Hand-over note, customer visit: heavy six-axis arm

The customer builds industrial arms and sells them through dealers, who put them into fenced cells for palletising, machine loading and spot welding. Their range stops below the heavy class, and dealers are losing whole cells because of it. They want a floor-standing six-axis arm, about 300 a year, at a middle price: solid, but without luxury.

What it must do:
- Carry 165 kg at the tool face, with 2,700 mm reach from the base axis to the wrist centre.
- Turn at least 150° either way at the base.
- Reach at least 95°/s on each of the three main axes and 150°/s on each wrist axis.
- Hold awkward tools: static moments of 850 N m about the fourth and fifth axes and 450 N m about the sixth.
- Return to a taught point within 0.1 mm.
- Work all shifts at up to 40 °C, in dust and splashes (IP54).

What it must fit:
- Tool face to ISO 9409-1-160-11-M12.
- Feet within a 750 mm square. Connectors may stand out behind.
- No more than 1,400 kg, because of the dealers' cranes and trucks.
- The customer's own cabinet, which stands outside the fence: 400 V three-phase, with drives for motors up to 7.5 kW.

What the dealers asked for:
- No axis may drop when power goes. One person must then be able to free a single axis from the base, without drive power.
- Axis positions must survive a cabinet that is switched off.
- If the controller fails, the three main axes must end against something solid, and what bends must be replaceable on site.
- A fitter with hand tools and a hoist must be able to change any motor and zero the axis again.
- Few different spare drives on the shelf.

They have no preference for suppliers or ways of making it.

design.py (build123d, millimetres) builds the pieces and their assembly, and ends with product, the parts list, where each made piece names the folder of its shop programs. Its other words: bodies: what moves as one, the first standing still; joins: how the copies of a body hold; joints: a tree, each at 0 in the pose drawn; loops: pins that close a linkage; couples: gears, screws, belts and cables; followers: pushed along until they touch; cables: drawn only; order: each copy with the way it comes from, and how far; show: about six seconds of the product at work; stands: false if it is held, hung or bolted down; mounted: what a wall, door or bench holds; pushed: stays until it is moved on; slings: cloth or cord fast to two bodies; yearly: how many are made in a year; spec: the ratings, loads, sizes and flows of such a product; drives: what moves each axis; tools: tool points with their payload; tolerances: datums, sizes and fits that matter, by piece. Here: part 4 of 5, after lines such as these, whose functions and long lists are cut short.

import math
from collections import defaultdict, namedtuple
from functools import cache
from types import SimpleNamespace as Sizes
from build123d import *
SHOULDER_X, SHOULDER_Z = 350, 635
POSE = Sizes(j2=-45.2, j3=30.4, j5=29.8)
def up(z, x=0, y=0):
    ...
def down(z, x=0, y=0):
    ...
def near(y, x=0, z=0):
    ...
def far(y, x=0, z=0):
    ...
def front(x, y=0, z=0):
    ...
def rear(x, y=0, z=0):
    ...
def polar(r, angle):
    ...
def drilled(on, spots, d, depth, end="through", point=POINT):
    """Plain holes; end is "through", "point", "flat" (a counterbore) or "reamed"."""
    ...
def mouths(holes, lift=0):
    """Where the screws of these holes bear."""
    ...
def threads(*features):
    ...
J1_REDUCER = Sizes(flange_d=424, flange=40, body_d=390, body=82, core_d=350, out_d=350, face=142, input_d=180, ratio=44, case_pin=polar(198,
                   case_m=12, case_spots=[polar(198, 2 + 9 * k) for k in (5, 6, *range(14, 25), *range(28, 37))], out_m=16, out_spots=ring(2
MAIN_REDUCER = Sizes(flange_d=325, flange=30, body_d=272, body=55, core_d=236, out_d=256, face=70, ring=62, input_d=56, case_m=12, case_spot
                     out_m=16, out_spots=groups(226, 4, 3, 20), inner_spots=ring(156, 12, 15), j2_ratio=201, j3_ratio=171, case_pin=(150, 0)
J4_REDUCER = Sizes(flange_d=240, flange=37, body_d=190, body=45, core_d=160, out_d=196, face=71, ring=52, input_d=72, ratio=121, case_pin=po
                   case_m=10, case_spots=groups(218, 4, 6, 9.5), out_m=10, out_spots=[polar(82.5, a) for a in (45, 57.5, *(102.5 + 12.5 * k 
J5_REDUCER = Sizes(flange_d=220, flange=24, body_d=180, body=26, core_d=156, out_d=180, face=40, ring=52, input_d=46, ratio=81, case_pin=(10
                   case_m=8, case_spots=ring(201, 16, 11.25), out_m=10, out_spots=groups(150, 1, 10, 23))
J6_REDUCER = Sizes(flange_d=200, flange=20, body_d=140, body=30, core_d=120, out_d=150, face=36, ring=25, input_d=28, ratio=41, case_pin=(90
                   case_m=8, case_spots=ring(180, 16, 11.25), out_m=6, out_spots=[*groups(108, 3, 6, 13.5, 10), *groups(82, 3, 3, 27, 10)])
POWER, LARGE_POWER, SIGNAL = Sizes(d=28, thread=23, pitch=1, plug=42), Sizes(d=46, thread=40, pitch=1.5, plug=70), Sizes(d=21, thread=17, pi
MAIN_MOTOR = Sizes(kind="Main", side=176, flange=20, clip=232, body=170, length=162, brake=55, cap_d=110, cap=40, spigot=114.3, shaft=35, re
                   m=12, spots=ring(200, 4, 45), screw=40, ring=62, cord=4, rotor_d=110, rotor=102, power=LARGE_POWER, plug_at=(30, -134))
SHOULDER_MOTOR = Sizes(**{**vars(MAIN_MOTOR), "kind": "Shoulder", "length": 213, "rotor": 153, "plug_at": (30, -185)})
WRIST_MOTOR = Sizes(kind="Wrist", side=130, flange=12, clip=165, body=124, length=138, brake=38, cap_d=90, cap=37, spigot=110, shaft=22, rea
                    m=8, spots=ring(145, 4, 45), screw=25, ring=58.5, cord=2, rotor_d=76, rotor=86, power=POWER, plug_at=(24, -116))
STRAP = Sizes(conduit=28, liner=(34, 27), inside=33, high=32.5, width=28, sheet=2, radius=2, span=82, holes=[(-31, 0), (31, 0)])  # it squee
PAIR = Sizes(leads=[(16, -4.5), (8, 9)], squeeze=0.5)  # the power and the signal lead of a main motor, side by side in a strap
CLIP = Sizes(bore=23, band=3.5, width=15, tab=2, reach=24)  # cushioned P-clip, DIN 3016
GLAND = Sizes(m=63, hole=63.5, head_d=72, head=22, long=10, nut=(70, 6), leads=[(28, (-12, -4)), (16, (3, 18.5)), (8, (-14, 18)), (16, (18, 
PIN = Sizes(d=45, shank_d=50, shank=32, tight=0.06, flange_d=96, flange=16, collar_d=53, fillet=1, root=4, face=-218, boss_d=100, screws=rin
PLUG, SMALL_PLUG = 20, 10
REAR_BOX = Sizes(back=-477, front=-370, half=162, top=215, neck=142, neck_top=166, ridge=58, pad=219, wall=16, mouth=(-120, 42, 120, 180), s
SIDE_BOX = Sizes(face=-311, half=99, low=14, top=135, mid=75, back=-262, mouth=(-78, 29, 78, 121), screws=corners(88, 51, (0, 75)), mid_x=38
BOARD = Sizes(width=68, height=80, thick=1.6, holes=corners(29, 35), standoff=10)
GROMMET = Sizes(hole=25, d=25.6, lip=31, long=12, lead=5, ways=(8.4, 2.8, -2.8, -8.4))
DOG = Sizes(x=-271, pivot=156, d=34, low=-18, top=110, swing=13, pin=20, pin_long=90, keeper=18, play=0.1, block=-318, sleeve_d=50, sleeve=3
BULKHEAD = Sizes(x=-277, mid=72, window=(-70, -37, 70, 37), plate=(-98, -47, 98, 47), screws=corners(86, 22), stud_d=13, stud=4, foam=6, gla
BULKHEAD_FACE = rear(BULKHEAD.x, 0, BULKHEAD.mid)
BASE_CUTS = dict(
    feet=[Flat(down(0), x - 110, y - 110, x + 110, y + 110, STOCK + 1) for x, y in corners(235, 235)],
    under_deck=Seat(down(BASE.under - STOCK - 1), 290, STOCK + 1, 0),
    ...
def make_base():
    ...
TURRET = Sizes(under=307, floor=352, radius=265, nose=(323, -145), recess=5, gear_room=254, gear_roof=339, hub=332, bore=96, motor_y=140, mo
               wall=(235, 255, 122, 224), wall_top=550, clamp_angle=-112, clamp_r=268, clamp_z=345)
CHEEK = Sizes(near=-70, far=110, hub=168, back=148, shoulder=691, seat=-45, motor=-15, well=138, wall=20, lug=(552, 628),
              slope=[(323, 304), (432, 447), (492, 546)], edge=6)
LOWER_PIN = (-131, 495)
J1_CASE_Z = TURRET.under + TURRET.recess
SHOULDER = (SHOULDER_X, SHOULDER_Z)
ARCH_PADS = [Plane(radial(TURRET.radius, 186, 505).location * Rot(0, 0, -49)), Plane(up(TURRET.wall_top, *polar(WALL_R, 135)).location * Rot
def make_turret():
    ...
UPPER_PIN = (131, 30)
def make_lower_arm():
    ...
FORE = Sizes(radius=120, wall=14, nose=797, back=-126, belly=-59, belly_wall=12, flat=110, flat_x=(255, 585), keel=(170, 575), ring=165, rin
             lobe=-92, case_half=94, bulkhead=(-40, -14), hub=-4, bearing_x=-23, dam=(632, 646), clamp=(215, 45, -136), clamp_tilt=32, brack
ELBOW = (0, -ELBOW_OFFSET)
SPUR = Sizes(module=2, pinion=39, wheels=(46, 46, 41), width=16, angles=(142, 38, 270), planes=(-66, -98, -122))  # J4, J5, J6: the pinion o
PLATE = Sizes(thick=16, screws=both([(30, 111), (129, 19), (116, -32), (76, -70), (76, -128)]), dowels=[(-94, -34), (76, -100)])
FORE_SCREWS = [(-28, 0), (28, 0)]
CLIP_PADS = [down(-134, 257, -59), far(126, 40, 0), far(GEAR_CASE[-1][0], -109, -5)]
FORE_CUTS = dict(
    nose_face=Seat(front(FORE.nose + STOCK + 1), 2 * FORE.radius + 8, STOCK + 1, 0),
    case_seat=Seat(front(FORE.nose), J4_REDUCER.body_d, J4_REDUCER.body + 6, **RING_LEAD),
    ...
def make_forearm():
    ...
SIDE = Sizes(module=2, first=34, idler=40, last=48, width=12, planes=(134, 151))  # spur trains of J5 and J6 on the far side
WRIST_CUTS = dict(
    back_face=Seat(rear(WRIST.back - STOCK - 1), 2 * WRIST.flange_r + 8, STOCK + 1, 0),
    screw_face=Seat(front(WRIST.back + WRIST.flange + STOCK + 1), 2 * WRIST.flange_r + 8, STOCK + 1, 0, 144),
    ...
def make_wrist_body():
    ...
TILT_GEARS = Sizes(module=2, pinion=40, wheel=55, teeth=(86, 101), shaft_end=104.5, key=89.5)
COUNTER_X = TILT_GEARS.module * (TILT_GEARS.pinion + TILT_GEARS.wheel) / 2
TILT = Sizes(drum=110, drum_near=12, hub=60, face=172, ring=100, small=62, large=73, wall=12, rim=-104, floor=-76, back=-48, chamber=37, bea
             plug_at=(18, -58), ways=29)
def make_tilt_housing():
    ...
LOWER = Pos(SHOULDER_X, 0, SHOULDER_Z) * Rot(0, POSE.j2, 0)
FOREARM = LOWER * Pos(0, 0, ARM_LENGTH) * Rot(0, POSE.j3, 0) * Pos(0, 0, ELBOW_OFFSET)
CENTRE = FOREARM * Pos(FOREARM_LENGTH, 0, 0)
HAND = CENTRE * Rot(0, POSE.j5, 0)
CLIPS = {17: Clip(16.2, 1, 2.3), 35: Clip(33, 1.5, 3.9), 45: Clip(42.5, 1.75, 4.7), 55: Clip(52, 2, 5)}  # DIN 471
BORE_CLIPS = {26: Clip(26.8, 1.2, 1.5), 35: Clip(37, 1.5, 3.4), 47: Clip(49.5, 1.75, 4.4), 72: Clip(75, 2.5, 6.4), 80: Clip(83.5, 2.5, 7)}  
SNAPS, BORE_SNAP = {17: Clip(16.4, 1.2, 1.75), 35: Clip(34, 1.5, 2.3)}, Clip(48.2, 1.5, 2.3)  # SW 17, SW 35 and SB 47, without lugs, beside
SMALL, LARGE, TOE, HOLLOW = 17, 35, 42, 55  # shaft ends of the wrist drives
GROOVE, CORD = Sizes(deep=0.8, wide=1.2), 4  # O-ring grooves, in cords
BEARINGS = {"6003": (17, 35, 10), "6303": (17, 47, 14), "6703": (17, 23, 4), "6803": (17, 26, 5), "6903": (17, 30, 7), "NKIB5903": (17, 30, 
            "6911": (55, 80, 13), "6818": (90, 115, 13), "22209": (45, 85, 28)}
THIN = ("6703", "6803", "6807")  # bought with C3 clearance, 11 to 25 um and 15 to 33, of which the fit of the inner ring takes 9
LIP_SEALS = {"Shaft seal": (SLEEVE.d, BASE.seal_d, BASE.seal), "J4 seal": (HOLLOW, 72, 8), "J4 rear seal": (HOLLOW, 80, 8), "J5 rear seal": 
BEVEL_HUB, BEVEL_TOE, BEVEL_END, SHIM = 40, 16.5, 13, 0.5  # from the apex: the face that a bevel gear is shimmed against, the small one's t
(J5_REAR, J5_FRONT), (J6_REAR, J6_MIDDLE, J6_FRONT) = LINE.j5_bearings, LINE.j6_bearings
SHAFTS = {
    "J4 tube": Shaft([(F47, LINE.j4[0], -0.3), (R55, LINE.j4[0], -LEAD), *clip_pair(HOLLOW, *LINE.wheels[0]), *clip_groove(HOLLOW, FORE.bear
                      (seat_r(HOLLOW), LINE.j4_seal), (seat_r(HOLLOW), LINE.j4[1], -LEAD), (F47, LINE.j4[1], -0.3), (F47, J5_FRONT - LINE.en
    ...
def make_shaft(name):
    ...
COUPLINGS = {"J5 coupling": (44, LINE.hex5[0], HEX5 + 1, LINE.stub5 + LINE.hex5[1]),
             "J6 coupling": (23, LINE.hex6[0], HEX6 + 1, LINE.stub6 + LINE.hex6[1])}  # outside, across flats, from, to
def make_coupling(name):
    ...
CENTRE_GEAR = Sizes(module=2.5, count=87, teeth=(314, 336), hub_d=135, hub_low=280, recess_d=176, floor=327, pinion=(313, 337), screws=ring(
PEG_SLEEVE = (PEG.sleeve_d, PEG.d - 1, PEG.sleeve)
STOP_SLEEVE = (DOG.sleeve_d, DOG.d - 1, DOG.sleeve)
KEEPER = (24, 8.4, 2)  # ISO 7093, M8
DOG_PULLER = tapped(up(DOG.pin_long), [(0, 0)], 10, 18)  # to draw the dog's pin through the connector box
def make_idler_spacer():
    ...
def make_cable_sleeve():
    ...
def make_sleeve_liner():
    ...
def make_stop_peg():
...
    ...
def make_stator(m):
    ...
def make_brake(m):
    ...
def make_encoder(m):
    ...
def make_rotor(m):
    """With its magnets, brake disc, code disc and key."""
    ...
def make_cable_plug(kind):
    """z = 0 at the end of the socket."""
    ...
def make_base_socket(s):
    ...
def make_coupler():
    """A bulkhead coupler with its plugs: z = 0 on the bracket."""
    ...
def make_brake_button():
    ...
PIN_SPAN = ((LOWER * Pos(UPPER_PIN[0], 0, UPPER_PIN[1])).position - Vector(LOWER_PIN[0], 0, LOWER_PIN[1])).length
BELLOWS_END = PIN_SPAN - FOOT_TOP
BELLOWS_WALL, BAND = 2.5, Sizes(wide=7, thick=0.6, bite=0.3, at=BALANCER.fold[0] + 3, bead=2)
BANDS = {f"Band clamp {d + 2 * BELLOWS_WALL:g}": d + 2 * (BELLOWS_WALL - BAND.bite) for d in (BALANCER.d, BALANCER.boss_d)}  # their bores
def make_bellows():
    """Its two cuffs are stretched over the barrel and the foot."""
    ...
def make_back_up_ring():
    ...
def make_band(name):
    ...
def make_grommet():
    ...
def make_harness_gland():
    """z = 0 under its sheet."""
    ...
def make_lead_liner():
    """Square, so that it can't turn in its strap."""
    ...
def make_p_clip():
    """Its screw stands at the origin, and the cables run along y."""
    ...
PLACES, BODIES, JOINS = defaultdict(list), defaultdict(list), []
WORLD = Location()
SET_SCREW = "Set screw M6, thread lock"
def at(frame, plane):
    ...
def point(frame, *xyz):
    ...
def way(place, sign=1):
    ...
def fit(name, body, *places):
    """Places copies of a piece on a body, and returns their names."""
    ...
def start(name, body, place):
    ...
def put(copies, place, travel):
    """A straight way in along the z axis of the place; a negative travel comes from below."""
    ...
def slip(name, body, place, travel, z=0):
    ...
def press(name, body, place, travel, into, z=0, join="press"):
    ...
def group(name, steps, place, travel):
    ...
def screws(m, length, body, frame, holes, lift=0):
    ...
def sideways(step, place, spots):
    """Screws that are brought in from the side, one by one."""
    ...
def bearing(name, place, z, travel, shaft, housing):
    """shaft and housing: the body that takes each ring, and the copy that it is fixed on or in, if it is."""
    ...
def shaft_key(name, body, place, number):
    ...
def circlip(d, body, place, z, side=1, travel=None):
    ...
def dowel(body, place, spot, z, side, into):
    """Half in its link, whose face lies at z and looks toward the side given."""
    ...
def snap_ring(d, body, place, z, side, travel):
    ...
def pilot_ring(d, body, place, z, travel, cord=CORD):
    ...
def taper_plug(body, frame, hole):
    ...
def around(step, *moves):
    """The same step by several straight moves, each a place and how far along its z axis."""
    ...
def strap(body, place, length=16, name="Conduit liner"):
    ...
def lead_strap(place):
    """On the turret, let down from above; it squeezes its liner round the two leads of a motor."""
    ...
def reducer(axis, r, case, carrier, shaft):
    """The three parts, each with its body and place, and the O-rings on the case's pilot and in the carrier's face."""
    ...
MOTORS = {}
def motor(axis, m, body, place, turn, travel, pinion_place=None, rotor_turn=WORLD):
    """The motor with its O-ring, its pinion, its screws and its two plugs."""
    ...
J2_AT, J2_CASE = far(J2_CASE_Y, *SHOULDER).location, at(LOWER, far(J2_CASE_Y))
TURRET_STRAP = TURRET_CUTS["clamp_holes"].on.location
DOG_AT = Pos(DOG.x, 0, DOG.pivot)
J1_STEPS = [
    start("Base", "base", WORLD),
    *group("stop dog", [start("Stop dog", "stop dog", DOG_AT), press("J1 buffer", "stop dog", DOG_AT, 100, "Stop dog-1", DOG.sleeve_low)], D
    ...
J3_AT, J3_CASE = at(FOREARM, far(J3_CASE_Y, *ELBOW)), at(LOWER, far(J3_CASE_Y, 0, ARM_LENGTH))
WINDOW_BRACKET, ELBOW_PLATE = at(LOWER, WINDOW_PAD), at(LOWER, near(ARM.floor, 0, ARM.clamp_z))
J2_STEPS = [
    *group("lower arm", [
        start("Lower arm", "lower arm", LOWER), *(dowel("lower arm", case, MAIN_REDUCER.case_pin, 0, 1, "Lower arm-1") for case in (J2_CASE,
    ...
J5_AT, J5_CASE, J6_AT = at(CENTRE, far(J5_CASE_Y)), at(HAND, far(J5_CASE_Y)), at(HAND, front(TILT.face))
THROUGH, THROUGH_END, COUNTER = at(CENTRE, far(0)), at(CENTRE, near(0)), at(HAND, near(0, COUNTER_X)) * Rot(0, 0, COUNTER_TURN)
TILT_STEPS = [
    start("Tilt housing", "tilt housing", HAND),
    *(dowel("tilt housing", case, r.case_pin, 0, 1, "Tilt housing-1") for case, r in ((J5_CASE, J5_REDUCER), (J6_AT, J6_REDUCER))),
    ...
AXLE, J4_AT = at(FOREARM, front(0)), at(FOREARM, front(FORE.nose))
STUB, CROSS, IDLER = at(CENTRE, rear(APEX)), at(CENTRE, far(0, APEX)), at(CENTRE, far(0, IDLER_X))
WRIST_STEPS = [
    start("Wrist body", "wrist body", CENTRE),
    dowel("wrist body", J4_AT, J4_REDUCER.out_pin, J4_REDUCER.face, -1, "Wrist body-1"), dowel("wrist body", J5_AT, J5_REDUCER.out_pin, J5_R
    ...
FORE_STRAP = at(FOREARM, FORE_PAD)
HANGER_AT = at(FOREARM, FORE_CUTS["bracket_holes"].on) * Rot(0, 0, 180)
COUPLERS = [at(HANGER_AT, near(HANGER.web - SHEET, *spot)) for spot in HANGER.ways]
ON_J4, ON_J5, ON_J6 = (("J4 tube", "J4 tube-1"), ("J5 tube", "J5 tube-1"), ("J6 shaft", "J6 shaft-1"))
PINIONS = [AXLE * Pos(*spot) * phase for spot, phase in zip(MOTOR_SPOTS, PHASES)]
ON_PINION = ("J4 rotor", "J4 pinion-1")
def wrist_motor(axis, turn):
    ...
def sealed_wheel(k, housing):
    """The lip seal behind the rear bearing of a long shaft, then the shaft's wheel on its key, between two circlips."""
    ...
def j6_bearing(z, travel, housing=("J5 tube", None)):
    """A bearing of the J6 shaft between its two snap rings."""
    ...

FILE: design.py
FOREARM_STEPS = [
    start("Forearm", "forearm", FOREARM),
    dowel("forearm", J3_AT, MAIN_REDUCER.out_pin, MAIN_REDUCER.face, -1, "Forearm-1"), dowel("forearm", J4_AT, J4_REDUCER.case_pin, 0, 1, "Forearm-1"),
    *group("J4 tube", [start("J4 tube", "J4 tube", AXLE), bearing("6911", AXLE, FORE.bearing_x, -70, ON_J4, ("forearm", "Forearm-1")), circlip(HOLLOW, "J4 tube", AXLE, FORE.bearing_x, -1, -60)], AXLE, -900),
    slip("Bore circlip 80", "forearm", AXLE, -110, FORE.bearing_x - BORE_CLIPS[80].thick),
    *sealed_wheel(0, ("forearm", "Forearm-1")),
    *group("J4 pinion", [start("J4 pinion", "J4 rotor", PINIONS[0]), bearing("6808", PINIONS[0], PINION_JOURNALS[0], -15, ON_PINION, ("forearm", "Motor plate-1")),
                         bearing("6808", PINIONS[0], PINION_JOURNALS[1], 15, ON_PINION, ("forearm", "Forearm-1"))], AXLE, -100),
    press("J4 seal", "forearm", AXLE, 170, "Forearm-1", FORE.dam[1] - 9),
    around(shaft_key("J4 tube", "J4 tube", AXLE, 1), (at(AXLE, front(0)), 8), (AXLE, 70)),
    *group("J5 tube", [start("J5 tube", "J5 tube", AXLE), bearing("6807", AXLE, J5_REAR, -55, ON_J5, ON_J4), snap_ring(LARGE, "J5 tube", AXLE, J5_REAR, -1, -50)], AXLE, -930),
    slip("Bore snap ring 47", "J4 tube", AXLE, -70, J5_REAR - BORE_SNAP.thick),
    *sealed_wheel(1, ON_J4),
    bearing("6807", AXLE, J5_FRONT, 50, ON_J5, ("J4 tube", None)), circlip(LARGE, "J5 tube", AXLE, J5_FRONT + 7, travel=40),
    *group("J6 shaft", [start("J6 shaft", "J6 shaft", AXLE), *j6_bearing(J6_MIDDLE, -330), *j6_bearing(J6_REAR, -45, ON_J5)], AXLE, -950),
    slip("Bore circlip 26", "J5 tube", AXLE, -40, J6_REAR - BORE_CLIPS[26].thick),
    *sealed_wheel(2, ON_J5),
    *j6_bearing(J6_FRONT, 145),
    *group("J4 reducer", reducer("J4", J4_REDUCER, ("forearm", J4_AT), ("wrist body", J4_AT), ("J4 tube", J4_AT)), J4_AT, 90),
    screws(10, 55, "forearm", J4_AT, case_holes(J4_REDUCER)),
    *(press("Dowel 8x20", "forearm", at(FOREARM, rear(FORE.back + 12, -u, v)), 25, "Forearm-1") for u, v in PLATE.dowels),
    put(fit("Motor plate", "forearm", FOREARM), AXLE, -50),
    screws(8, 20, "forearm", FOREARM, PLATE_CUTS["screw_holes"]),
    *wrist_motor("J4", 180), *wrist_motor("J5", -90), *wrist_motor("J6", -90),
    *group("wrist", WRIST_STEPS, AXLE, 120),
    *sideways(screws(10, 40, "wrist body", CENTRE, WRIST_CUTS["flange_holes"]), AXLE, J4_REDUCER.out_spots),
    *(taper_plug("forearm", FOREARM, hole) for hole in (*FORE_CUTS["grease"], *FORE_CUTS["gear_ports"], FORE_CUTS["drain"])),
]
J3_STEPS = [
    *group("forearm", FOREARM_STEPS, J3_AT, 100),
    screws(16, 35, "forearm", FOREARM, FORE_CUTS["carrier_holes"]),
    *motor("J3", MAIN_MOTOR, "forearm", at(FOREARM, near(FORE.motor, *ELBOW)), 180, 350),
]

# balancer
UPPER_EYE, LOWER_EYE = Vector(point(LOWER, UPPER_PIN[0], BALANCER.y, UPPER_PIN[1])), Vector(LOWER_PIN[0], BALANCER.y, LOWER_PIN[1])
BARREL_EYE, ROD_EYE = (Plane(a, b - a, (0, -1, 0)).location for a, b in ((UPPER_EYE, LOWER_EYE), (LOWER_EYE, UPPER_EYE)))
BARREL, ROD = at(BARREL_EYE, front(0)), at(ROD_EYE, front(0))


def pivot(eye, body, holder, link):
    return [bearing("22209", eye, -CAP_SEAT, 50, (link, None), (body, holder)), circlip(PIN.d, link, eye, CAP_SEAT),
            slip("Pivot cap", body, eye, 25), screws(4, 12, body, eye, CAP_HOLES)]


def backed_ring(z, gas, travel):
    """An O-ring, and its back-up ring on the side away from the gas."""
    return [slip("Back-up ring", "barrel", BARREL, travel, z - gas * GROOVE.wide - BALANCER.back_up / 2), pilot_ring(BALANCER.bore, "barrel", BARREL, z + gas * BALANCER.back_up / 2, travel, 2)]


def band(number, z):
    """Each goes with the bellows, which is drawn in one length"""
    return {"put": fit(list(BANDS)[number], "plunger", BARREL * Pos(0, 0, z)), "in_place": "opened"}


BALANCER_STEPS = [
    *group("balancer", [
        start("Barrel", "barrel", BARREL),
        *group("gland", [start("Gland", "barrel", BARREL), *backed_ring(BALANCER.end - 8, -1, -30), slip("Rod seal", "barrel", at(BARREL, down(ROD_SEAL[3])), -15),
                         put(fit("Plunger", "plunger", ROD), BARREL, -200)], BARREL, 90),
        screws(8, 25, "barrel", BARREL, GLAND_HOLES),
        *group("barrel head", [start("Barrel head", "barrel", BARREL), *backed_ring(BARREL_X + 6, 1, 15),
                               *(slip(name, "barrel", at(BARREL, hole.on), 20, -2.5) for name, hole in zip(VALVES, VALVE_PORTS))], BARREL, -20),
        put(fit("Barrel eye", "barrel", BARREL_EYE), BARREL, -20), screws(8, 45, "barrel", BARREL_EYE, BARREL_EYE_CUTS["screw_holes"]),
        slip("Bellows", "plunger", BARREL, 160),
        slip("Plunger foot", "plunger", ROD, -30), screws(12, 30, "plunger", ROD, FOOT_CUTS["screw_hole"]),
        band(0, BAND.at), band(1, BELLOWS_END - 17),
        put(fit("Rod eye", "plunger", ROD_EYE), ROD, -20), *sideways(screws(8, 25, "plunger", ROD, FOOT_CUTS["corner_holes"]), ROD, BALANCER.foot_screws)], BARREL_EYE, 100),
    *pivot(BARREL_EYE, "barrel", "Barrel eye-1", "lower arm"), *pivot(ROD_EYE, "plunger", "Rod eye-1", "turret"),
]

# harness holders, boards and the covers of the base
SIDE_FACE, REAR_FACE = near(SIDE_BOX.face).location, rear(REAR_BOX.back).location
BOARDS = {name: near(SIDE_BOX.back - BOARD.standoff, side * SIDE_BOX.mid_x, SIDE_BOX.mid).location for name, side in (("Battery board", -1), ("Brake release board", 1))}
SOCKETS = [REAR_FACE * Pos(s.x, SOCKET.z, GASKET_GAP + REAR_SHEET) for s in BASE_SOCKETS]
HARNESS_PLATE = BULKHEAD_FACE.offset(BULKHEAD.stud).location
GLAND_AT, GROMMET_AT = HARNESS_PLATE * Pos(*BULKHEAD.gland, REAR_SHEET) * Rot(0, 180, -90), HARNESS_PLATE * Pos(*BULKHEAD.grommet, REAR_SHEET)
ARCH_STRAPS = [on.location for on in ARCH_PADS]
THROUGH_BOX = ((HARNESS_PLATE, 130), (WORLD, (REAR_BOX.mouth[1] + REAR_BOX.mouth[3]) / 2 - BULKHEAD.mid), (HARNESS_PLATE, 100))  # under the dog's block, and out by the mouth of the connector box
P_CLIPS = [at(FOREARM, on) * Rot(0, 0, turn) for on, turn in zip(CLIP_PADS, (180, 90, 90))]
BUTTONS = [REAR_FACE * Pos(*spot, GASKET_GAP + REAR_SHEET) for spot in BUTTON.spots]
WINDOW_STRAP = at(LOWER, WINDOW_CLAMP)
HARNESS_STEPS = [
    *strap("turret", TURRET_STRAP), *strap("lower arm", ELBOW_PLATE * Pos(0, 0, SHEET)), *strap("forearm", FORE_STRAP), *strap("lower arm", WINDOW_STRAP, 12),
    *strap("turret", ARCH_STRAPS[0], 12), *lead_strap(ARCH_STRAPS[1]), *lead_strap(ARCH_STRAPS[2]),
    around(slip("Harness gasket", "base", BULKHEAD_FACE.location, 10), *THROUGH_BOX),
    {"group": "harness plate", "steps": [start("Harness plate", "base", HARNESS_PLATE), slip("Harness gland", "base", GLAND_AT, -15), slip("Gland nut", "base", GLAND_AT * Rot(0, 0, 30), 15, REAR_SHEET),
                                         press("Grommet", "base", GROMMET_AT, 20, "Harness plate-1")]},
    around({"put": ["@harness plate"]}, *THROUGH_BOX), screws(6, 16, "base", WORLD, BASE_CUTS["harness_holes"], REAR_SHEET),
    *(step for place in P_CLIPS for step in (slip("P-clip", "forearm", place, 20), screws(6, 12, "forearm", place, drilled(up(CLIP.tab), [(0, 0)], 0, 0)))),
    slip("Coupler bracket", "forearm", HANGER_AT, 20), screws(6, 16, "forearm", HANGER_AT, drilled(up(SHEET), FORE_SCREWS, 0, 0)),
    put(fit("Coupler", "forearm", *COUPLERS), COUPLERS[0], 45), put(fit("Coupler nut", "forearm", *(c * Pos(0, 0, -SHEET - 5) for c in COUPLERS)), COUPLERS[0], -40),
    press("Grommet", "base", near(SIDE_BOX.back, *SIDE_BOX.cable).location, 60, "Base-1"),
    put(fit("Standoff", "base", *mouths(BASE_CUTS["board_holes"])), SIDE_FACE, 60),
    *(step for name, place in BOARDS.items() for step in (slip(name, "base", place, 50), screws(3, 6, "base", place, drilled(up(BOARD.thick), BOARD.holes, 0, 0)))),
    slip("Battery gasket", "base", SIDE_FACE, 10), slip("Battery cover", "base", SIDE_FACE, 10, GASKET_GAP), screws(5, 12, "base", WORLD, BASE_CUTS["side_screws"], GASKET_GAP + SHEET),
    slip("Connector gasket", "base", REAR_FACE, 10),
    *group("connector plate", [start("Connector plate", "base", REAR_FACE * Pos(0, 0, GASKET_GAP)), put(fit("Brake button", "base", *BUTTONS), REAR_FACE, 30),
                               put(fit("Button nut", "base", *(b * Pos(0, 0, -REAR_SHEET - 3) for b in BUTTONS)), REAR_FACE, -25)], REAR_FACE, 30),
    screws(5, 12, "base", WORLD, BASE_CUTS["rear_screws"], GASKET_GAP + REAR_SHEET),
    *(slip(s.name, "base", place, 25) for s, place in zip(BASE_SOCKETS, SOCKETS)), screws(4, 8, "base", REAR_FACE * Pos(0, 0, GASKET_GAP), SOCKET_HOLES, 4),
    slip("Button guard", "base", REAR_FACE, 15, GASKET_GAP + REAR_SHEET), screws(4, 12, "base", REAR_FACE * Pos(0, 0, GASKET_GAP + REAR_SHEET), GUARD_HOLES),
]
SCREWS = {name: tuple(map(int, name[7:].split(",")[0].split("x"))) for name in PLACES if name.startswith("Screw")}
KEY_SIZES = {name: tuple(map(int, name[4:].split("x"))) for name in PLACES if name.startswith("Key")}
O_RINGS = {name: tuple(map(float, name[7:].split("x"))) for name in PLACES if name.startswith("O-ring")}


def copies(name, piece):
    return [place * piece for place in PLACES[name]]


# ---------------------------------------------------------------- pieces
SILVER, BLACK, MOTOR_GREY = "#b4b9c2 paint", "#26282b paint", "#35383c paint"
IRON, GEAR_STEEL, SHAFT_STEEL, C45, ALUMINIUM, SHEET_STEEL = "ductile iron", "case-hardening steel 16MnCr5", "alloy steel 42CrMo4", "steel C45", "aluminium 6061-T6", "stainless steel 304"

BRONZE = "phosphor bronze"


def made(material, finish, *names):
    return {name: {"folder": name.lower().replace(" ", "_"), "material": material, "finish": finish} for name in names}


def bought(what, finish="steel", **words):
    return {"bought": what, "finish": finish, **words}


def thread(male, d, pitch, on, length):
    return {"male": male, "d": d, "pitch": pitch, "from": tuple(on.origin), "to": tuple(on.offset(-length).origin)}


def reducer_parts(axis, what, grams, case=(), carrier=(), shaft=()):
    return {f"{axis} reducer {part}": bought(what, material="steel", grams=g, threads=threads(*holes)) for part, g, holes in zip(("case", "carrier", "input"), grams, (case, carrier, shaft))}


def motor_parts(m, what, grams):
    sockets = ([thread(True, m.power.thread, m.power.pitch, power_socket(m), SOCKET_THREAD)], [], [], [thread(True, SIGNAL.thread, 1, signal_socket(m), SOCKET_THREAD)])
    return {f"{m.kind} motor {part}": bought(what, "steel" if part == "rotor" else MOTOR_GREY, grams=g, threads=t) for part, g, t in zip(("stator", "rotor", "brake", "encoder"), grams, sockets)}


def bearing_name(name):
    d, outside, wide = BEARINGS[name]
    listed = name in ("6003", "6903")
    kind = {"22209": "sealed spherical roller bearing BS2-2209-2RS", "NKIB5903": "needle roller and three-point ball bearing NKIB 5903"}.get(name, f"ball bearing {name}-2RS" + " C3" * (name in THIN))
    return f"BEARING {name}" if listed else f"{kind} {d}x{outside}x{wide}"


PIECES = {
    **made(IRON, BLACK, "Base", "Barrel eye", "Rod eye"),
    **made(IRON, SILVER, "Turret", "Lower arm", "Forearm", "Wrist body", "Tilt housing"),
    **made(SHAFT_STEEL, SILVER, "J1 stop"),
    **made(GEAR_STEEL, "steel", *GEARS),
    **made(SHAFT_STEEL, "steel", *SHAFTS, *COUPLINGS, "Balancer pin", "Stop dog", "Stop peg"),
    **made(SHAFT_STEEL, "chrome", "Plunger"),
    **made(C45, "steel", "Cable sleeve", "Idler spacer", "Tool flange"),
    **made(C45, BLACK, "Barrel", "Barrel head", "Plunger foot"),
    **made(BRONZE, "bronze", "Gland"),
    **made(ALUMINIUM, SILVER, "Motor plate", "Gear cover", "Oval cover"),
    **made(ALUMINIUM, MOTOR_GREY, "Pivot cap"),
    **made("mild steel S235", MOTOR_GREY, "Battery cover", "Connector plate", "Button guard"),
    **made(SHEET_STEEL, "stainless steel", "Clamp plate", "Conduit strap", "Window bracket", "Harness plate", *ANGLES),
    **made("rubber NBR", "black rubber", "Battery gasket", "Connector gasket", "Oval gasket"),
    **made("foam", "black rubber", "Harness gasket"),
    **made("acetal (POM)", "black plastic", "Sleeve liner"),
    **made("TPU", "black rubber", "Peg buffer", "J1 buffer"),
    **made("FR4", "green", *BOARDS),
    **reducer_parts("J1", "hollow cycloidal reducer with its own main bearings, 3136 N m, 45:1, 20.6 kN m of tilt", (33000, 43000, 4500), [J1_CASE_HOLES], [J1_CARRIER_HOLES], [J1_INPUT_HOLES]),
    **reducer_parts("J2", "cycloidal reducer with its own main bearings, 4900 N m, 201:1, 11 kN m of tilt and 22 kN m for a moment", (18000, 38000, 1400), carrier=[carrier_holes(MAIN_REDUCER)]),
    **reducer_parts("J3", "cycloidal reducer with its own main bearings, 4900 N m, 171:1", (18000, 38000, 1400), carrier=[carrier_holes(MAIN_REDUCER)]),
    **reducer_parts("J4", "hollow cycloidal reducer with its own main bearings, 1225 N m, 121:1", (9000, 15000, 1000), carrier=[carrier_holes(J4_REDUCER)]),
    **reducer_parts("J5", "hollow cycloidal reducer with its own main bearings, 1100 N m, 81:1", (4500, 8000, 700), carrier=[carrier_holes(J5_REDUCER)]),
    **reducer_parts("J6", "cycloidal reducer with its own main bearings, 650 N m, 41:1", (3600, 5200, 300), carrier=[carrier_holes(J6_REDUCER)]),
    **motor_parts(MAIN_MOTOR, "AC servo motor 400 V 5.5 kW, 35 N m and 23 A rated, 100 N m and 65 A peak, 4000 rpm, with 24 V holding brake 50 N m, PTC thermal protector and absolute encoder", (16500, 6000, 5500, 1000)),
    **motor_parts(SHOULDER_MOTOR, "AC servo motor 400 V 7.5 kW, 48 N m and 30 A rated, 119 N m and 74 A peak, 4000 rpm, with 24 V holding brake 72 N m, PTC thermal protector and absolute encoder", (21000, 8500, 5500, 1000)),
    **motor_parts(WRIST_MOTOR, "AC servo motor 400 V 2 kW, 9.5 N m and 7 A rated, 28 N m and 21 A peak, 4500 rpm, with 24 V holding brake 16 N m, PTC thermal protector and absolute encoder", (6800, 2400, 2200, 600)),
    **{f"{pair} bevel {role}": bought(f"case-hardened and ground Zerol mitre gear, module {b.module}, {b.count} teeth, bore {b.bore} with keyway", material="steel")
       for role in ("pinion", "gear") for pair, b in BEVELS.items()},
    **{f"Shim {bore:.0f}x{d:.0f}": bought(f"shim washer DIN 988 {bore:.0f}x{d:.0f}x{SHIM}", material="steel") for d, bore in SHIMS.values()},
    **{f"Bearing {name} {ring}": bought(bearing_name(name), material="steel") for name in BEARINGS for ring in ("inner", "outer")},
    **{name: bought("rotary shaft seal DIN 3760 A {}x{}x{} FKM".format(*sizes), "black rubber", material="rubber FKM") for name, sizes in LIP_SEALS.items()},
    "Rod seal": bought("rod seal 60x68x6 for gas, 400 bar", "black rubber", material="TPU"),
    "Back-up ring": bought("split back-up ring 66.8x70x1.2", "white plastic", material="PTFE", flexible=True),
    **{name: bought(f"ORING {name[7:]}", "black rubber", material="rubber NBR") for name in O_RINGS},
    "Bellows": bought("rod bellows 100/76, 4 folds, with a breather", "black rubber", material="rubber CR"),
    "Grommet": bought("split cable grommet for a 25 mm hole, 4 x 5", "black rubber", material="rubber NBR"),
    "Fill valve": bought("nitrogen fill valve, M10x1 taper, 400 bar", threads=[thread(True, SMALL_PLUG, 1, Plane.XY, 11)]),
    "Burst plug": bought("burst disc plug, M10x1 taper, opens at 360 bar", threads=[thread(True, SMALL_PLUG, 1, Plane.XY, 11)]),
    **{name: bought(f"stepless band clamp {name[11:]} x {BAND.wide}", "blackened steel", material=SHEET_STEEL, flexible=True) for name in BANDS},
    "Conduit liner": bought("split rubber liner for a 28 mm conduit, 34 across", "black rubber", material="rubber NBR"),
    "Lead liner": bought("split rubber liner for leads of 16 and 8 mm, 34 square", "black rubber", material="rubber NBR"),
    "P-clip": bought("rubber-cushioned P-clip DIN 3016, 23 x 15", "stainless steel", grams=16),
    "Harness gland": bought("split cable gland M63, IP65, with a sealing and clamping insert for 28, 2 x 16 and 2 x 8", "black plastic", material="PA6", threads=[thread(True, GLAND.m, 1.5, up(GLAND.long), GLAND.long)]),
    "Gland nut": bought("split lock nut M63x1.5", "black plastic", material="PA6", threads=[thread(False, GLAND.m, 1.5, up(GLAND.nut[1]), GLAND.nut[1])]),
    **{name: bought(f"parallel key DIN 6885 A {name[4:]}") for name in KEY_SIZES},
    **{f"Circlip {d}": bought(f"retaining clip DIN 471 {d}x{clip.thick}", "blackened steel", material="spring steel", flexible=True) for d, clip in CLIPS.items()},
    **{f"Bore circlip {d}": bought(f"retaining clip {'SB' if d == 26 else 'DIN 472'} {d}x{clip.thick}", "blackened steel", material="spring steel", flexible=True) for d, clip in BORE_CLIPS.items()},
    **{f"Snap ring {d}": bought(f"retaining clip SW {d}x{clip.thick}", "blackened steel", material="spring steel", flexible=True) for d, clip in SNAPS.items()},
    "Bore snap ring 47": bought(f"retaining clip SB 47x{BORE_SNAP.thick}", "blackened steel", material="spring steel", flexible=True),
    **{f"Dowel {size}": {"bought": f"ISO2338 {size}"} for size in ("5x16", "8x20", "16x32")},
    "Dowel 20x90": bought("hardened dowel pin with a puller thread, ISO 8735 20x90", material="steel", threads=threads(DOG_PULLER)),
    "Taper plug": bought("taper plug DIN 906 M20x1.5", threads=[thread(True, PLUG, 1.5, Plane.XY, 12)]),
    "Small taper plug": bought("taper plug DIN 906 M10x1", threads=[thread(True, SMALL_PLUG, 1, Plane.XY, 8)]),
    "Hexagon plug": bought("hexagon screw plug M10, with sealing patch", threads=[thread(True, 10, 1.5, Plane.XY, 9)]),
    "Flange plug": bought("ISO4026 M10x10"),  # goes in with thread sealant
    "Keeper washer": bought("large washer ISO 7093 8.4x24x2", "zinc steel", material="steel"),
    SET_SCREW: bought("ISO4026 M6x6"), "Washer M6": bought("ISO7089 M6"),
    "Clinch nut M6": bought("CLINCH M6", "stainless steel", material="hardened stainless steel 17-4PH"),  # the type for stainless sheet up to 90 HRB
    "Spacer washer": bought("hardened spacer washer 13x20x8", "zinc steel", material="steel"),
    **{name: bought(f"ISO4762 M{m}x{length}", "zinc steel") for name, (m, length) in SCREWS.items()},
    "Standoff": bought("hexagon spacer M3x10, male and female", "brass", threads=[thread(True, 3, 0.5, Plane.XY, 6), thread(False, 3, 0.5, up(BOARD.standoff), 7)]),
    "Power plug": bought("keyed M23 power plug, 630 V 30 A, 8 poles", MOTOR_GREY, grams=120, threads=[thread(False, POWER.thread, 1, Plane.XY, SOCKET_THREAD)]),
    "Large power plug": bought("keyed M40 power plug, 630 V 75 A, 8 poles", MOTOR_GREY, grams=380, threads=[thread(False, LARGE_POWER.thread, LARGE_POWER.pitch, Plane.XY, SOCKET_THREAD)]),
    "Signal plug": bought("keyed M17 signal plug, 12 poles", MOTOR_GREY, grams=55, threads=[thread(False, SIGNAL.thread, 1, Plane.XY, SOCKET_THREAD)]),
    "Main power socket": bought("heavy-duty bulkhead socket, size 24B, with flange gasket, 690 V: 6 poles 100 A and 6 poles 16 A", "aluminium", grams=620),
    "Arm power socket": bought("heavy-duty bulkhead socket, size 24B, with flange gasket and six modules, 690 V: 4 poles 70 A, 12 poles 40 A and 8 poles 16 A", "aluminium", grams=560),
    "Signal socket": bought("heavy-duty bulkhead socket, size 10B, with flange gasket, 42 poles", "aluminium", grams=260),
    "Brake button": bought("piezo push button M16 with its seal, IP67, 24 V 0.2 A, closed while pressed", "aluminium", grams=12, threads=[thread(True, BUTTON.d, 1, Plane.XY, BUTTON.long)]),
    "Button nut": bought("lock nut M16x1", threads=[thread(False, BUTTON.d, 1, up(3), 3)]),
    "Coupler": bought("keyed bulkhead coupler M32 with both plugs, 24 poles, 630 V 25 A", MOTOR_GREY, grams=260, threads=[thread(True, 32, 1.5, Plane.XY, 18)]),
    "Coupler nut": bought("lock nut M32x1.5", threads=[thread(False, 32, 1.5, up(5), 5)]),
}

JOINS += [["Bellows-1", "Barrel-1", "press"], ["Bellows-1", "Plunger foot-1", "press"], *([f"{name}-1", "Bellows-1", "clamp"] for name in BANDS)]

# ---------------------------------------------------------------- joints and drives
AXES = {  # range from the upright pose, degrees a second, rated and peak N m at the joint: the lesser of what motor and reducer give
    "J1": ((-175, 175), 130, 3136, 7840), "J2": ((-64, 76), 110, 4900, 12250), "J3": ((-100, 74), 130, 4900, 12000),
    "J4": ((-200, 200), 175, 1100, 3000), "J5": ((-125, 125), 170, 1000, 2750), "J6": ((-360, 360), 280, 650, 1625)}

TURNS_WITH = {"J5": {"with": "J4"}, "J6": {"with": "J5"}}


def hinge(name, on, moves, place):
    return {"name": name, "type": "hinge", "on": on, "moves": moves, "at": tuple(place.position), "axis": way(place)}


def main_axis(name, on, moves, place):
    posed = getattr(POSE, name.lower(), 0)
    return {**hinge(name, on, moves, place), "range": [end - posed for end in AXES[name][0]]}


def spindle(name, on, place):
    return hinge(name, on, name, place)


def geared(follows, drive, ratio, wheel, other, **words):
    return {"follows": follows, "drive": drive, "ratio": ratio, "between": [wheel, other], **words}


def reduced(follows, axis, ratio):
    """A negative ratio: the carrier stands and the case turns."""
    return geared(follows, axis, ratio, f"{axis} reducer input-1", f"{axis} reducer {'case' if ratio < 0 and axis != 'J1' else 'carrier'}-1", unit=True)


def pin_span(j2):
    upper = Pos(SHOULDER_X, 0, SHOULDER_Z) * Rot(0, j2, 0) * Pos(UPPER_PIN[0], BALANCER.y, UPPER_PIN[1])
    return (upper.position - LOWER_EYE).length


SPANS = [pin_span(j2) - PIN_SPAN for j2 in range(AXES["J2"][0][0], AXES["J2"][0][1] + 1, 2)]
JOINTS = [
    main_axis("J1", "base", "turret", Pos(0, 0, J1_CASE_Z - J1_REDUCER.flange)), main_axis("J2", "turret", "lower arm", J2_AT), main_axis("J3", "lower arm", "forearm", J3_AT),
    main_axis("J4", "forearm", "wrist body", J4_AT), main_axis("J5", "wrist body", "tilt housing", J5_AT), main_axis("J6", "tilt housing", "flange", J6_AT),
    spindle("J1 input", "turret", Pos(0, 0, CENTRE_GEAR.teeth[0])), spindle("J1 rotor", "turret", Pos(0, TURRET.motor_y, TURRET.motor_z)),
    spindle("J2 rotor", "turret", far(CHEEK.motor, *SHOULDER).location), spindle("J3 rotor", "forearm", at(FOREARM, far(FORE.motor, *ELBOW))),
    *(spindle(f"{axis} rotor", "forearm", MOTORS[axis].place) for axis in ("J4", "J5", "J6")),
    *(spindle(name, "forearm", AXLE) for name in ("J4 tube", "J5 tube", "J6 shaft")),
    *(spindle(name, "wrist body", place * Pos(0, 0, SIDE.planes[k])) for k, names in enumerate((("J5 cross tube", "J5 idler", "J5 input"), ("J6 cross shaft", "J6 idler", "J6 through shaft")))
      for name, place in zip(names, (CROSS, IDLER, THROUGH))),
    spindle("J6 counter shaft", "tilt housing", at(HAND, far(TILT.counter[1], COUNTER_X))), spindle("J6 input", "tilt housing", J6_AT),
    {**spindle("stop dog", "base", at(DOG_AT, front(0))), "range": [-DOG.swing, DOG.swing]},
    spindle("barrel", "lower arm", BARREL_EYE),
    {"name": "plunger", "type": "slide", "on": "barrel", "moves": "plunger", "at": point(BARREL, 0, 0, BALANCER.end), "axis": way(BARREL), "range": [min(SPANS) - 1, max(SPANS) + 1]},
]
# Each train is listed as if the axes before it stood still; J4 also turns the trains of J5 and J6, and J5 that of J6, and the controller makes up for it
COUPLES = [
    reduced("J1 input", "J1", -J1_REDUCER.ratio), geared("J1 rotor", "J1 input", -GEARS["Centre gear"].count / GEARS["J1 pinion"].count, "J1 pinion-1", "Centre gear-1"),
    reduced("J2 rotor", "J2", 1 - MAIN_REDUCER.j2_ratio), reduced("J3 rotor", "J3", MAIN_REDUCER.j3_ratio - 1),
    reduced("J4 tube", "J4", J4_REDUCER.ratio),
    reduced("J5 input", "J5", 1 - J5_REDUCER.ratio),
    geared("J5 idler", "J5 input", -SIDE.last / SIDE.idler, "Idler gear-1", "J5 last gear-1"), geared("J5 cross tube", "J5 idler", -SIDE.idler / SIDE.first, "J5 first gear-1", "Idler gear-1"),
    geared("J5 tube", "J5 cross tube", 1, "J5 bevel pinion-1", "J5 bevel gear-1"),
    reduced("J6 input", "J6", J6_REDUCER.ratio), geared("J6 counter shaft", "J6 input", 1, "Output bevel pinion-1", "Output bevel gear-1"),
    geared("J6 through shaft", "J6 counter shaft", -TILT_GEARS.wheel / TILT_GEARS.pinion, "J6 tilt pinion-1", "J6 tilt wheel-1"),
    geared("J6 idler", "J6 through shaft", -SIDE.last / SIDE.idler, "Idler gear-2", "J6 last gear-1"), geared("J6 cross shaft", "J6 idler", -SIDE.idler / SIDE.first, "J6 first gear-1", "Idler gear-2"),
    geared("J6 shaft", "J6 cross shaft", 1, "J6 bevel pinion-1", "J6 bevel gear-1"),
    *(geared(f"{axis} rotor", line, -wheel / SPUR.pinion, f"{axis} pinion-1", f"{axis} wheel-1") for axis, line, wheel in zip(("J4", "J5", "J6"), ("J4 tube", "J5 tube", "J6 shaft"), SPUR.wheels)),
]


# ---------------------------------------------------------------- cables
def run(body, frame, *spots):
    return [(body, Vector(point(frame, *spot))) for spot in spots]


def held(body, strap_at, sign=1, x=0):
    """Straight through a strap, so far off its middle."""
    return run(body, strap_at, *((x, side * sign * STRAP.width / 2, STRAP.high / 2) for side in (-1, 1)))


def into(axis, power):
    """Straight into a motor's power plug or its signal plug."""
    m = MOTORS[axis]
    end = (m.plug if power else SIGNAL).plug - SOCKET_THREAD
    return run(m.body, m.power if power else m.signal, (0, 0, end + 12), (0, 0, end))


def clipped(number, u, v, sign=1):
    """Straight through a P-clip, so far off its middle."""
    return run("forearm", P_CLIPS[number], *((CLIP.reach + u, side * sign * CLIP.width / 2, CLIP.bore / 2 + CLIP.band + v) for side in (-1, 1)))


def from_socket(number, x=0, y=0):
    return run("base", SOCKETS[number], (x, y, -14), (x, y, -20))


def from_button(number):
    return run("base", BUTTONS[number], (0, 0, -BUTTON.long), (0, 0, -BUTTON.long - 4))


def from_coupler(number):
    return run("forearm", COUPLERS[number], (0, 0, -36), (0, 0, -42))


def to_coupler(number):
    return run("forearm", COUPLERS[number], (0, 0, 44), (0, 0, 38))


def out_of_conduit(u, v):
    return run("forearm", FORE_STRAP, *((u, y - STRAP.width / 2, STRAP.high / 2 + v) for y in (0, -3)))


def up_the_sleeve(number):
    """Through the gland, then loose: in a bow under the deck, and up the middle of the sleeve."""
    x, y = GLAND.leads[number][1]
    bow = [(u - BOW.radius, y, BOW.z + v) for a in (-105, *range(-100, 0, 19), 0) for u, v in [polar(BOW.radius + x, a)]]
    return [*run("base", GLAND_AT, (x, y, -GLAND.head), (x, y, GLAND.long)), *run("base", WORLD, *bow), *on_turret((x, y, BOW.top - 5), (x, y, BOW.top))]


def to_the_cheek(number, lead):
    """From above the sleeve, in a half circle down into the strap on the cheek."""
    strap_run = held("turret", ARCH_STRAPS[2], -1, PAIR.leads[lead][1])
    a, b = Vector(*GLAND.leads[number][1], BOW.arch), Vector(strap_run[0][1].X, strap_run[0][1].Y, BOW.arch)
    return [*on_turret(*((a + b) / 2 + (a - b) * (u / 2) + (0, 0, (b - a).length * v / 2) for u, v in (polar(1, turn) for turn in range(0, 181, 30)))), *strap_run]


def to_board(name, x, y, way):
    """Through the grommets of the bulkhead and of the battery box, and onto a plug from the front."""
    plug, z = Vector(point(BOARDS[name], x, y, 11)), SIDE_BOX.cable[1] + GROMMET.ways[way]
    gap = Vector(0, plug.Y, z)
    bow = (plug + gap) / 2 - (0, (plug - gap).length / 2, 0)
    return [*run("base", GROMMET_AT, *((0, GROMMET.ways[way], end) for end in (6, 2, -GROMMET.long, -GROMMET.long - 4))),
            *run("base", WORLD, (-70, -120, z), (0, -222, z), (0, -226, z), (0, plug.Y + 3, z), gap, bow), *run("base", BOARDS[name], (x, y, 11), (x, y, 8))]


def cable(d, *stretches):
    stops = [stop for stretch in stretches for stop in stretch]
    legs = [b[1] - a[1] for a, b in zip(stops, stops[1:])]
    headings = [legs[0], *(a / a.length ** 2 + b / b.length ** 2 for a, b in zip(legs, legs[1:])), legs[-1]]
    return {"d": d, "finish": "black rubber", "through": [[body, tuple(spot), tuple(heading.normalized())] for (body, spot), heading in zip(stops, headings)]}


def on_turret(*spots):
    return run("turret", WORLD, *spots)


def on_forearm(*spots):
    return run("forearm", FOREARM, *spots)


# The harness
# Nothing holds it between the gland in the base and the straps beyond its arch on the turret: J1 twists each lead over more than a metre, by less than 180 degrees a metre, and bow and arch give it slack
# A sealing insert round the leads closes each end of the conduit, and is not drawn
BOW = Sizes(radius=100, z=138, top=575, arch=615)
CONDUIT_MOUTH = GLAND_AT * Pos(*GLAND.leads[0][1], -GLAND.head - 6)
CONDUIT = [
    *run("base", CONDUIT_MOUTH, (0, 0, 0)), *up_the_sleeve(0),
    *on_turret((-40, 0, 645), (-115, 18, 674), (-234, 42, 618)), *held("turret", ARCH_STRAPS[0], -1), *on_turret((-249, -129, 410), (-177, -228, 350)), *held("turret", TURRET_STRAP, -1),
    *on_turret((5, -321, 346), (167, -407, 416)), *run("lower arm", WORLD, (283, -457, 520), (322, -451, 632), (286, -410, 720), (192, -336, 793)),
    *held("lower arm", WINDOW_STRAP), *run("lower arm", LOWER, (1, -304, 519), (37, -347, 850)), *held("lower arm", ELBOW_PLATE * Pos(0, 0, SHEET)),
    *run("lower arm", LOWER, (20, -360, 1144), (86, -380, 1216), (136, -354, 1298)), *on_forearm((61, -268, 71), (111, -182, 80)), *held("forearm", FORE_STRAP, -1)]
TRUNKS = [(11, (-5, 3.5)), (12, (5.5, 0)), (9, (-2.5, -6.5))]  # J3 power, wrist power and signals: their diameters, and where they lie in the conduit
WRIST_LEADS = [  # motor, power or signal, place in the two clips, and the way on from them
    ("J4", True, polar(5, 0), [(-175, 150, -110), (-215, 90, -195), (-250, -21, -195), (-258, -88, -135)]),
    ("J5", True, polar(5, 120), [(-186, 205, 0), (-233, 217, 21)]),
    ("J6", True, polar(5, 240), [(-180, 160, -65), (-230, 155, -103)]),
    ("J4", False, polar(8.5, 300), [(-190, 165, -100), (-264, 75, -190), (-325, -25, -165), (-336, -65, -95)]),
    ("J5", False, polar(8.5, 180), [(-210, 220, 0), (-300, 212, 42)]),
    ("J6", False, polar(8.5, 60), [(-210, 180, -55), (-300, 140, -82)])]
CABLES = [
    cable(STRAP.conduit, CONDUIT),
    *(cable(d, from_socket(k, 0, z), run("base", CONDUIT_MOUTH, (u, v, -20), (u, v, 0))) for (d, (u, v)), k, z in zip(TRUNKS, (1, 1, 2), (0, -35, -10))),
    cable(TRUNKS[0][0], out_of_conduit(*TRUNKS[0][1]), on_forearm((252, -152, -15), (238, -134, -112)), clipped(0, 1, 6),
          on_forearm((219, -3, -190), (172, 16, -198), (124, 6, -207), (96, -6, -252), (70, -2, -312), (40, 5, -358), (0, 9, -365)), into("J3", True)),
    cable(TRUNKS[1][0], out_of_conduit(*TRUNKS[1][1]), on_forearm((261, -146, -12), (247, -126, -104)), clipped(0, -4.5, -3), to_coupler(0)),
    cable(TRUNKS[2][0], out_of_conduit(*TRUNKS[2][1]), on_forearm((249, -139, -12), (234, -120, -104)), clipped(0, 6, -3.5), to_coupler(1)),
    cable(16, from_socket(0, 0, 5), up_the_sleeve(1), on_turret((-4, 22, 610), (-27, 29, 637), (-62, 38, 645), (-103, 56, 629), (-139, 110, 586)), held("turret", ARCH_STRAPS[1], 1, PAIR.leads[0][1]),
          on_turret((-208, 255, 562), (-165, 350, 556), (-92, 388, 552), (-45, 362, 550)), into("J1", True)),
    cable(8, from_socket(2, 0, 15), up_the_sleeve(2), on_turret((-24, 21, 604), (-54, 30, 621), (-92, 50, 610), (-118, 104, 582)), held("turret", ARCH_STRAPS[1], 1, PAIR.leads[1][1]),
          on_turret((-190, 245, 580), (-130, 305, 620), (-45, 305, 648)), into("J1", False)),
    cable(16, from_socket(0, 0, -30), up_the_sleeve(3), to_the_cheek(3, 0),
          on_turret((126, 100, 486), (118, 170, 462), (111, 246, 411), (66, 319, 337), (90, 321, 258), (152, 279, 244), (222, 228, 312), (302, 178, 400)), into("J2", True)),
    cable(8, from_socket(2, 8, 0), up_the_sleeve(4), to_the_cheek(4, 1),
          on_turret((134, 92, 474), (134, 168, 450), (130, 245, 405), (86, 330, 335), (100, 336, 252), (158, 294, 252), (232, 252, 318), (335, 264, 460)), into("J2", False)),
    cable(6, from_coupler(1), on_forearm((182, 112, -174), (162, 120, -200), (132, 120, -204), (106, 122, -178), (72, 134, -162), (15, 140, -178), (-48, 128, -235), (-50, 116, -280), (-21, 111, -293)), into("J3", False)),
    *(cable(8 if power else 6, from_coupler(1 - power), on_forearm((170 + 25 * power, 135 + spot[1], -135 - spot[0]), (110, 144 + spot[1], -60 - spot[0])), clipped(1, *spot), clipped(2, *spot), on_forearm(*spots), into(axis, power))
      for axis, power, spot, spots in WRIST_LEADS),
    cable(GROMMET.lead, from_socket(1, 0, 30), to_board("Brake release board", 0, 32, 0)),
    cable(GROMMET.lead, run("base", WORLD, (-380, -87, 100), (-376, -87, 100)), to_board("Brake release board", 0, -7, 1)),
    cable(GROMMET.lead, from_socket(0, 0, 30), to_board("Brake release board", -17, -26, 2)),
    cable(GROMMET.lead, from_socket(2, -8, -22), to_board("Battery board", 1, -29, 3)),
    *(cable(2.5, from_button(k), run("base", WORLD, (-384, -87, 100), (-380, -87, 100))) for k in range(len(BUTTONS))),
]


if __name__ == "__main__":
    assembly = Compound(children=[
        *copies("Base", make_base()),  # Base
        *copies("Turret", make_turret()),  # Turret
        *copies("Lower arm", make_lower_arm()),  # Lower arm
        *copies("Forearm", make_forearm()),  # Forearm
        *copies("Wrist body", make_wrist_body()),  # Wrist body
        *copies("Tilt housing", make_tilt_housing()),  # Tilt housing
        *copies("Stop dog", make_stop_dog()),  # Stop dog
        *copies("J1 buffer", make_ring(*STOP_SLEEVE)),  # J1 buffer
        *copies("Washer M6", make_ring(12, 6.4, 1.6)),  # Washer M6
        *copies("Keeper washer", make_ring(*KEEPER)),  # Keeper washer
        *copies("Spacer washer", make_ring(20, 13, TURRET.washer)),  # Spacer washer
        *copies("Taper plug", make_grub(PLUG, 12)),  # Taper plug
        *copies("Shaft seal", make_lip_seal(*LIP_SEALS["Shaft seal"])),  # Shaft seal
        *copies("J1 reducer carrier", make_j1_carrier()),  # J1 reducer carrier
        *copies("J1 reducer case", make_j1_case()),  # J1 reducer case
        *copies("J1 reducer input", make_j1_input()),  # J1 reducer input
        *copies("Centre gear", make_gear("Centre gear")),  # Centre gear
        *copies("J1 stop", make_j1_stop()),  # J1 stop
        *copies("Balancer pin", make_balancer_pin()),  # Balancer pin
        *copies("Small taper plug", make_grub(SMALL_PLUG, 8)),  # Small taper plug
        *copies("Cable sleeve", make_cable_sleeve()),  # Cable sleeve
        *copies("Sleeve liner", make_sleeve_liner()),  # Sleeve liner
        *copies("Main motor stator", make_stator(MAIN_MOTOR)),  # Main motor stator
        *copies("Main motor rotor", make_rotor(MAIN_MOTOR)),  # Main motor rotor
        *copies("Main motor brake", make_brake(MAIN_MOTOR)),  # Main motor brake
        *copies("Main motor encoder", make_encoder(MAIN_MOTOR)),  # Main motor encoder
        *copies("J1 pinion", make_gear("J1 pinion")),  # J1 pinion
        *copies("Power plug", make_cable_plug(POWER)),  # Power plug
        *copies("Large power plug", make_cable_plug(LARGE_POWER)),  # Large power plug
        *copies("Signal plug", make_cable_plug(SIGNAL)),  # Signal plug
        *copies("J2 reducer case", make_reducer_case(MAIN_REDUCER)),  # J2 reducer case
        *copies("J2 reducer carrier", make_reducer_carrier(MAIN_REDUCER)),  # J2 reducer carrier
        *copies("J2 reducer input", make_main_input()),  # J2 reducer input
        *copies("J3 reducer case", make_reducer_case(MAIN_REDUCER)),  # J3 reducer case
        *copies("J3 reducer carrier", make_reducer_carrier(MAIN_REDUCER)),  # J3 reducer carrier
        *copies("J3 reducer input", make_main_input()),  # J3 reducer input
        *copies("Stop peg", make_stop_peg()),  # Stop peg
        *copies("Peg buffer", make_ring(*PEG_SLEEVE)),  # Peg buffer
        *copies("Window bracket", make_window_bracket()),  # Window bracket
        *copies("Clamp plate", make_panel("Clamp plate")),  # Clamp plate
        *copies("Shoulder motor stator", make_stator(SHOULDER_MOTOR)),  # Shoulder motor stator
        *copies("Shoulder motor rotor", make_rotor(SHOULDER_MOTOR)),  # Shoulder motor rotor
        *copies("Shoulder motor brake", make_brake(SHOULDER_MOTOR)),  # Shoulder motor brake
        *copies("Shoulder motor encoder", make_encoder(SHOULDER_MOTOR)),  # Shoulder motor encoder
        *copies("J5 reducer case", make_reducer_case(J5_REDUCER)),  # J5 reducer case
        *copies("J5 reducer carrier", make_reducer_carrier(J5_REDUCER)),  # J5 reducer carrier
        *copies("J5 reducer input", make_j5_input()),  # J5 reducer input
        *copies("J6 counter shaft", make_shaft("J6 counter shaft")),  # J6 counter shaft
        *copies("Output bevel pinion", make_bevel_gear("Output")),  # Output bevel pinion
        *copies("J6 reducer case", make_reducer_case(J6_REDUCER)),  # J6 reducer case
        *copies("J6 reducer carrier", make_reducer_carrier(J6_REDUCER)),  # J6 reducer carrier
        *copies("J6 reducer input", make_j6_input()),  # J6 reducer input
        *copies("Output bevel gear", make_bevel_gear("Output")),  # Output bevel gear
        *copies("J6 through shaft", make_shaft("J6 through shaft")),  # J6 through shaft
        *copies("J6 tilt pinion", make_gear("J6 tilt pinion")),  # J6 tilt pinion
        *copies("J6 tilt wheel", make_gear("J6 tilt wheel")),  # J6 tilt wheel
        *copies("Oval gasket", make_panel("Oval gasket")),  # Oval gasket
        *copies("Oval cover", make_oval_cover()),  # Oval cover
        *copies("Hexagon plug", make_hex_plug()),  # Hexagon plug
        *copies("Tool flange", make_tool_flange()),  # Tool flange
        *copies("Flange plug", make_grub(10, 10)),  # Flange plug
        *copies("J5 stub", make_shaft("J5 stub")),  # J5 stub
        *copies("J6 stub", make_shaft("J6 stub")),  # J6 stub
        *copies("J5 bevel pinion", make_bevel_gear("J5")),  # J5 bevel pinion
        *copies("J6 bevel pinion", make_bevel_gear("J6")),  # J6 bevel pinion
        *copies("J5 cross tube", make_shaft("J5 cross tube")),  # J5 cross tube
        *copies("J6 cross shaft", make_shaft("J6 cross shaft")),  # J6 cross shaft
        *copies("J5 bevel gear", make_bevel_gear("J5")),  # J5 bevel gear
        *copies("J6 bevel gear", make_bevel_gear("J6")),  # J6 bevel gear
        *copies("Idler pin", make_shaft("Idler pin")),  # Idler pin
        *copies("J5 first gear", make_gear("J5 first gear")),  # J5 first gear
        *copies("J5 last gear", make_gear("J5 last gear")),  # J5 last gear
        *copies("Idler gear", make_gear("Idler gear")),  # Idler gear
        *copies("Idler spacer", make_idler_spacer()),  # Idler spacer
        *copies("J6 first gear", make_gear("J6 first gear")),  # J6 first gear
        *copies("J6 last gear", make_gear("J6 last gear")),  # J6 last gear
        *copies("Gear cover", make_gear_cover()),  # Gear cover
        *copies("J4 tube", make_shaft("J4 tube")),  # J4 tube
        *copies("J4 wheel", make_gear("J4 wheel")),  # J4 wheel
        *copies("J4 seal", make_lip_seal(*LIP_SEALS["J4 seal"])),  # J4 seal
        *copies("J4 rear seal", make_lip_seal(*LIP_SEALS["J4 rear seal"])),  # J4 rear seal
        *copies("J5 rear seal", make_lip_seal(*LIP_SEALS["J5 rear seal"])),  # J5 rear seal
        *copies("J6 rear seal", make_lip_seal(*LIP_SEALS["J6 rear seal"])),  # J6 rear seal
        *copies("J4 reducer case", make_reducer_case(J4_REDUCER)),  # J4 reducer case
        *copies("J4 reducer carrier", make_reducer_carrier(J4_REDUCER)),  # J4 reducer carrier
        *copies("J4 reducer input", make_j4_input()),  # J4 reducer input
        *copies("J5 tube", make_shaft("J5 tube")),  # J5 tube
        *copies("J5 wheel", make_gear("J5 wheel")),  # J5 wheel
        *copies("J6 shaft", make_shaft("J6 shaft")),  # J6 shaft
        *copies("J6 wheel", make_gear("J6 wheel")),  # J6 wheel
        *copies("Motor plate", make_motor_plate()),  # Motor plate
        *copies("Wrist motor stator", make_stator(WRIST_MOTOR)),  # Wrist motor stator
        *copies("Wrist motor rotor", make_rotor(WRIST_MOTOR)),  # Wrist motor rotor
        *copies("Wrist motor brake", make_brake(WRIST_MOTOR)),  # Wrist motor brake
        *copies("Wrist motor encoder", make_encoder(WRIST_MOTOR)),  # Wrist motor encoder
        *copies("J4 pinion", make_gear("J4 pinion")),  # J4 pinion
        *copies("J5 pinion", make_gear("J5 pinion")),  # J5 pinion
        *copies("J6 pinion", make_gear("J6 pinion")),  # J6 pinion
        *copies("J6 coupling", make_coupling("J6 coupling")),  # J6 coupling
        *copies("J5 coupling", make_coupling("J5 coupling")),  # J5 coupling
        *copies("Barrel", make_barrel()),  # Barrel
        *copies("Gland", make_gland()),  # Gland
        *copies("Rod seal", make_lip_seal(*ROD_SEAL[:2], ROD_SEAL[3] - ROD_SEAL[2], 0)),  # Rod seal
        *copies("Plunger", make_plunger()),  # Plunger
        *copies("Barrel head", make_barrel_head()),  # Barrel head
        *copies("Fill valve", make_grub(SMALL_PLUG, 11)),  # Fill valve
        *copies("Burst plug", make_grub(SMALL_PLUG, 11)),  # Burst plug
        *copies("Back-up ring", make_back_up_ring()),  # Back-up ring
        *copies("Band clamp 105", make_band("Band clamp 105")),  # Band clamp 105
        *copies("Band clamp 81", make_band("Band clamp 81")),  # Band clamp 81
        *copies("Barrel eye", make_barrel_eye()),  # Barrel eye
        *copies("Bellows", make_bellows()),  # Bellows
        *copies("Plunger foot", make_plunger_foot()),  # Plunger foot
        *copies("Rod eye", make_rod_eye()),  # Rod eye
        *copies("Pivot cap", make_pivot_cap()),  # Pivot cap
        *copies("Conduit strap", make_conduit_strap()),  # Conduit strap
        *copies("Conduit liner", make_ring(*STRAP.liner, STRAP.width)),  # Conduit liner
        *copies("Lead liner", make_lead_liner()),  # Lead liner
        *copies("Clinch nut M6", make_clinch_nut()),  # Clinch nut M6
        *copies("P-clip", make_p_clip()),  # P-clip
        *copies("Harness plate", make_panel("Harness plate")),  # Harness plate
        *copies("Harness gasket", make_panel("Harness gasket")),  # Harness gasket
        *copies("Harness gland", make_harness_gland()),  # Harness gland
        *copies("Gland nut", make_nut(GLAND.m, *GLAND.nut)),  # Gland nut
        *copies("Coupler bracket", make_angle("Coupler bracket")),  # Coupler bracket
        *copies("Coupler", make_coupler()),  # Coupler
        *copies("Coupler nut", make_nut(32, 36, 5)),  # Coupler nut
        *copies("Grommet", make_grommet()),  # Grommet
        *copies("Standoff", make_standoff()),  # Standoff
        *copies("Battery board", make_board(CELL_PEGS)),  # Battery board
        *copies("Brake release board", make_board()),  # Brake release board
        *copies("Battery gasket", make_panel("Battery gasket")),  # Battery gasket
        *copies("Battery cover", make_panel("Battery cover")),  # Battery cover
        *copies("Connector gasket", make_panel("Connector gasket")),  # Connector gasket
        *copies("Connector plate", make_panel("Connector plate")),  # Connector plate
        *copies("Brake button", make_brake_button()),  # Brake button
        *copies("Button nut", make_nut(BUTTON.d, BUTTON.nut, 3)),  # Button nut
        *copies("Button guard", make_panel("Button guard")),  # Button guard

        *copies("Main power socket", make_base_socket(BASE_SOCKETS[0])),  # Main power socket
        *copies("Arm power socket", make_base_socket(BASE_SOCKETS[1])),  # Arm power socket
        *copies("Signal socket", make_base_socket(BASE_SOCKETS[2])),  # Signal socket
        *copies("Bearing 6818 inner", make_inner_ring("6818")),  # Bearing 6818 inner
        *copies("Bearing 6818 outer", make_outer_ring("6818")),  # Bearing 6818 outer
        *copies("Bearing 6003 inner", make_inner_ring("6003")),  # Bearing 6003 inner
        *copies("Bearing 6003 outer", make_outer_ring("6003")),  # Bearing 6003 outer
        *copies("Bearing 6207 inner", make_inner_ring("6207")),  # Bearing 6207 inner
        *copies("Bearing 6207 outer", make_outer_ring("6207")),  # Bearing 6207 outer
        *copies("Bearing 6703 inner", make_inner_ring("6703")),  # Bearing 6703 inner
        *copies("Bearing 6703 outer", make_outer_ring("6703")),  # Bearing 6703 outer
        *copies("Bearing 6803 inner", make_inner_ring("6803")),  # Bearing 6803 inner
        *copies("Bearing 6803 outer", make_outer_ring("6803")),  # Bearing 6803 outer
        *copies("Bearing 6903 inner", make_inner_ring("6903")),  # Bearing 6903 inner
        *copies("Bearing 6903 outer", make_outer_ring("6903")),  # Bearing 6903 outer
        *copies("Bearing 6911 inner", make_inner_ring("6911")),  # Bearing 6911 inner
        *copies("Bearing 6911 outer", make_outer_ring("6911")),  # Bearing 6911 outer
        *copies("Bearing 6807 inner", make_inner_ring("6807")),  # Bearing 6807 inner
        *copies("Bearing 6807 outer", make_outer_ring("6807")),  # Bearing 6807 outer
        *copies("Bearing 22209 inner", make_inner_ring("22209")),  # Bearing 22209 inner
        *copies("Bearing 22209 outer", make_outer_ring("22209")),  # Bearing 22209 outer
        *copies("Bearing 6303 inner", make_inner_ring("6303")),  # Bearing 6303 inner
        *copies("Bearing 6303 outer", make_outer_ring("6303")),  # Bearing 6303 outer
        *copies("Bearing 6808 inner", make_inner_ring("6808")),  # Bearing 6808 inner
        *copies("Bearing 6808 outer", make_outer_ring("6808")),  # Bearing 6808 outer
        *copies("Bearing NKIB5903 inner", make_inner_ring("NKIB5903")),  # Bearing NKIB5903 inner
        *copies("Bearing NKIB5903 outer", make_outer_ring("NKIB5903")),  # Bearing NKIB5903 outer
        *copies("Shim 17x24", make_ring(*SHIMS[SMALL], SHIM)),  # Shim 17x24
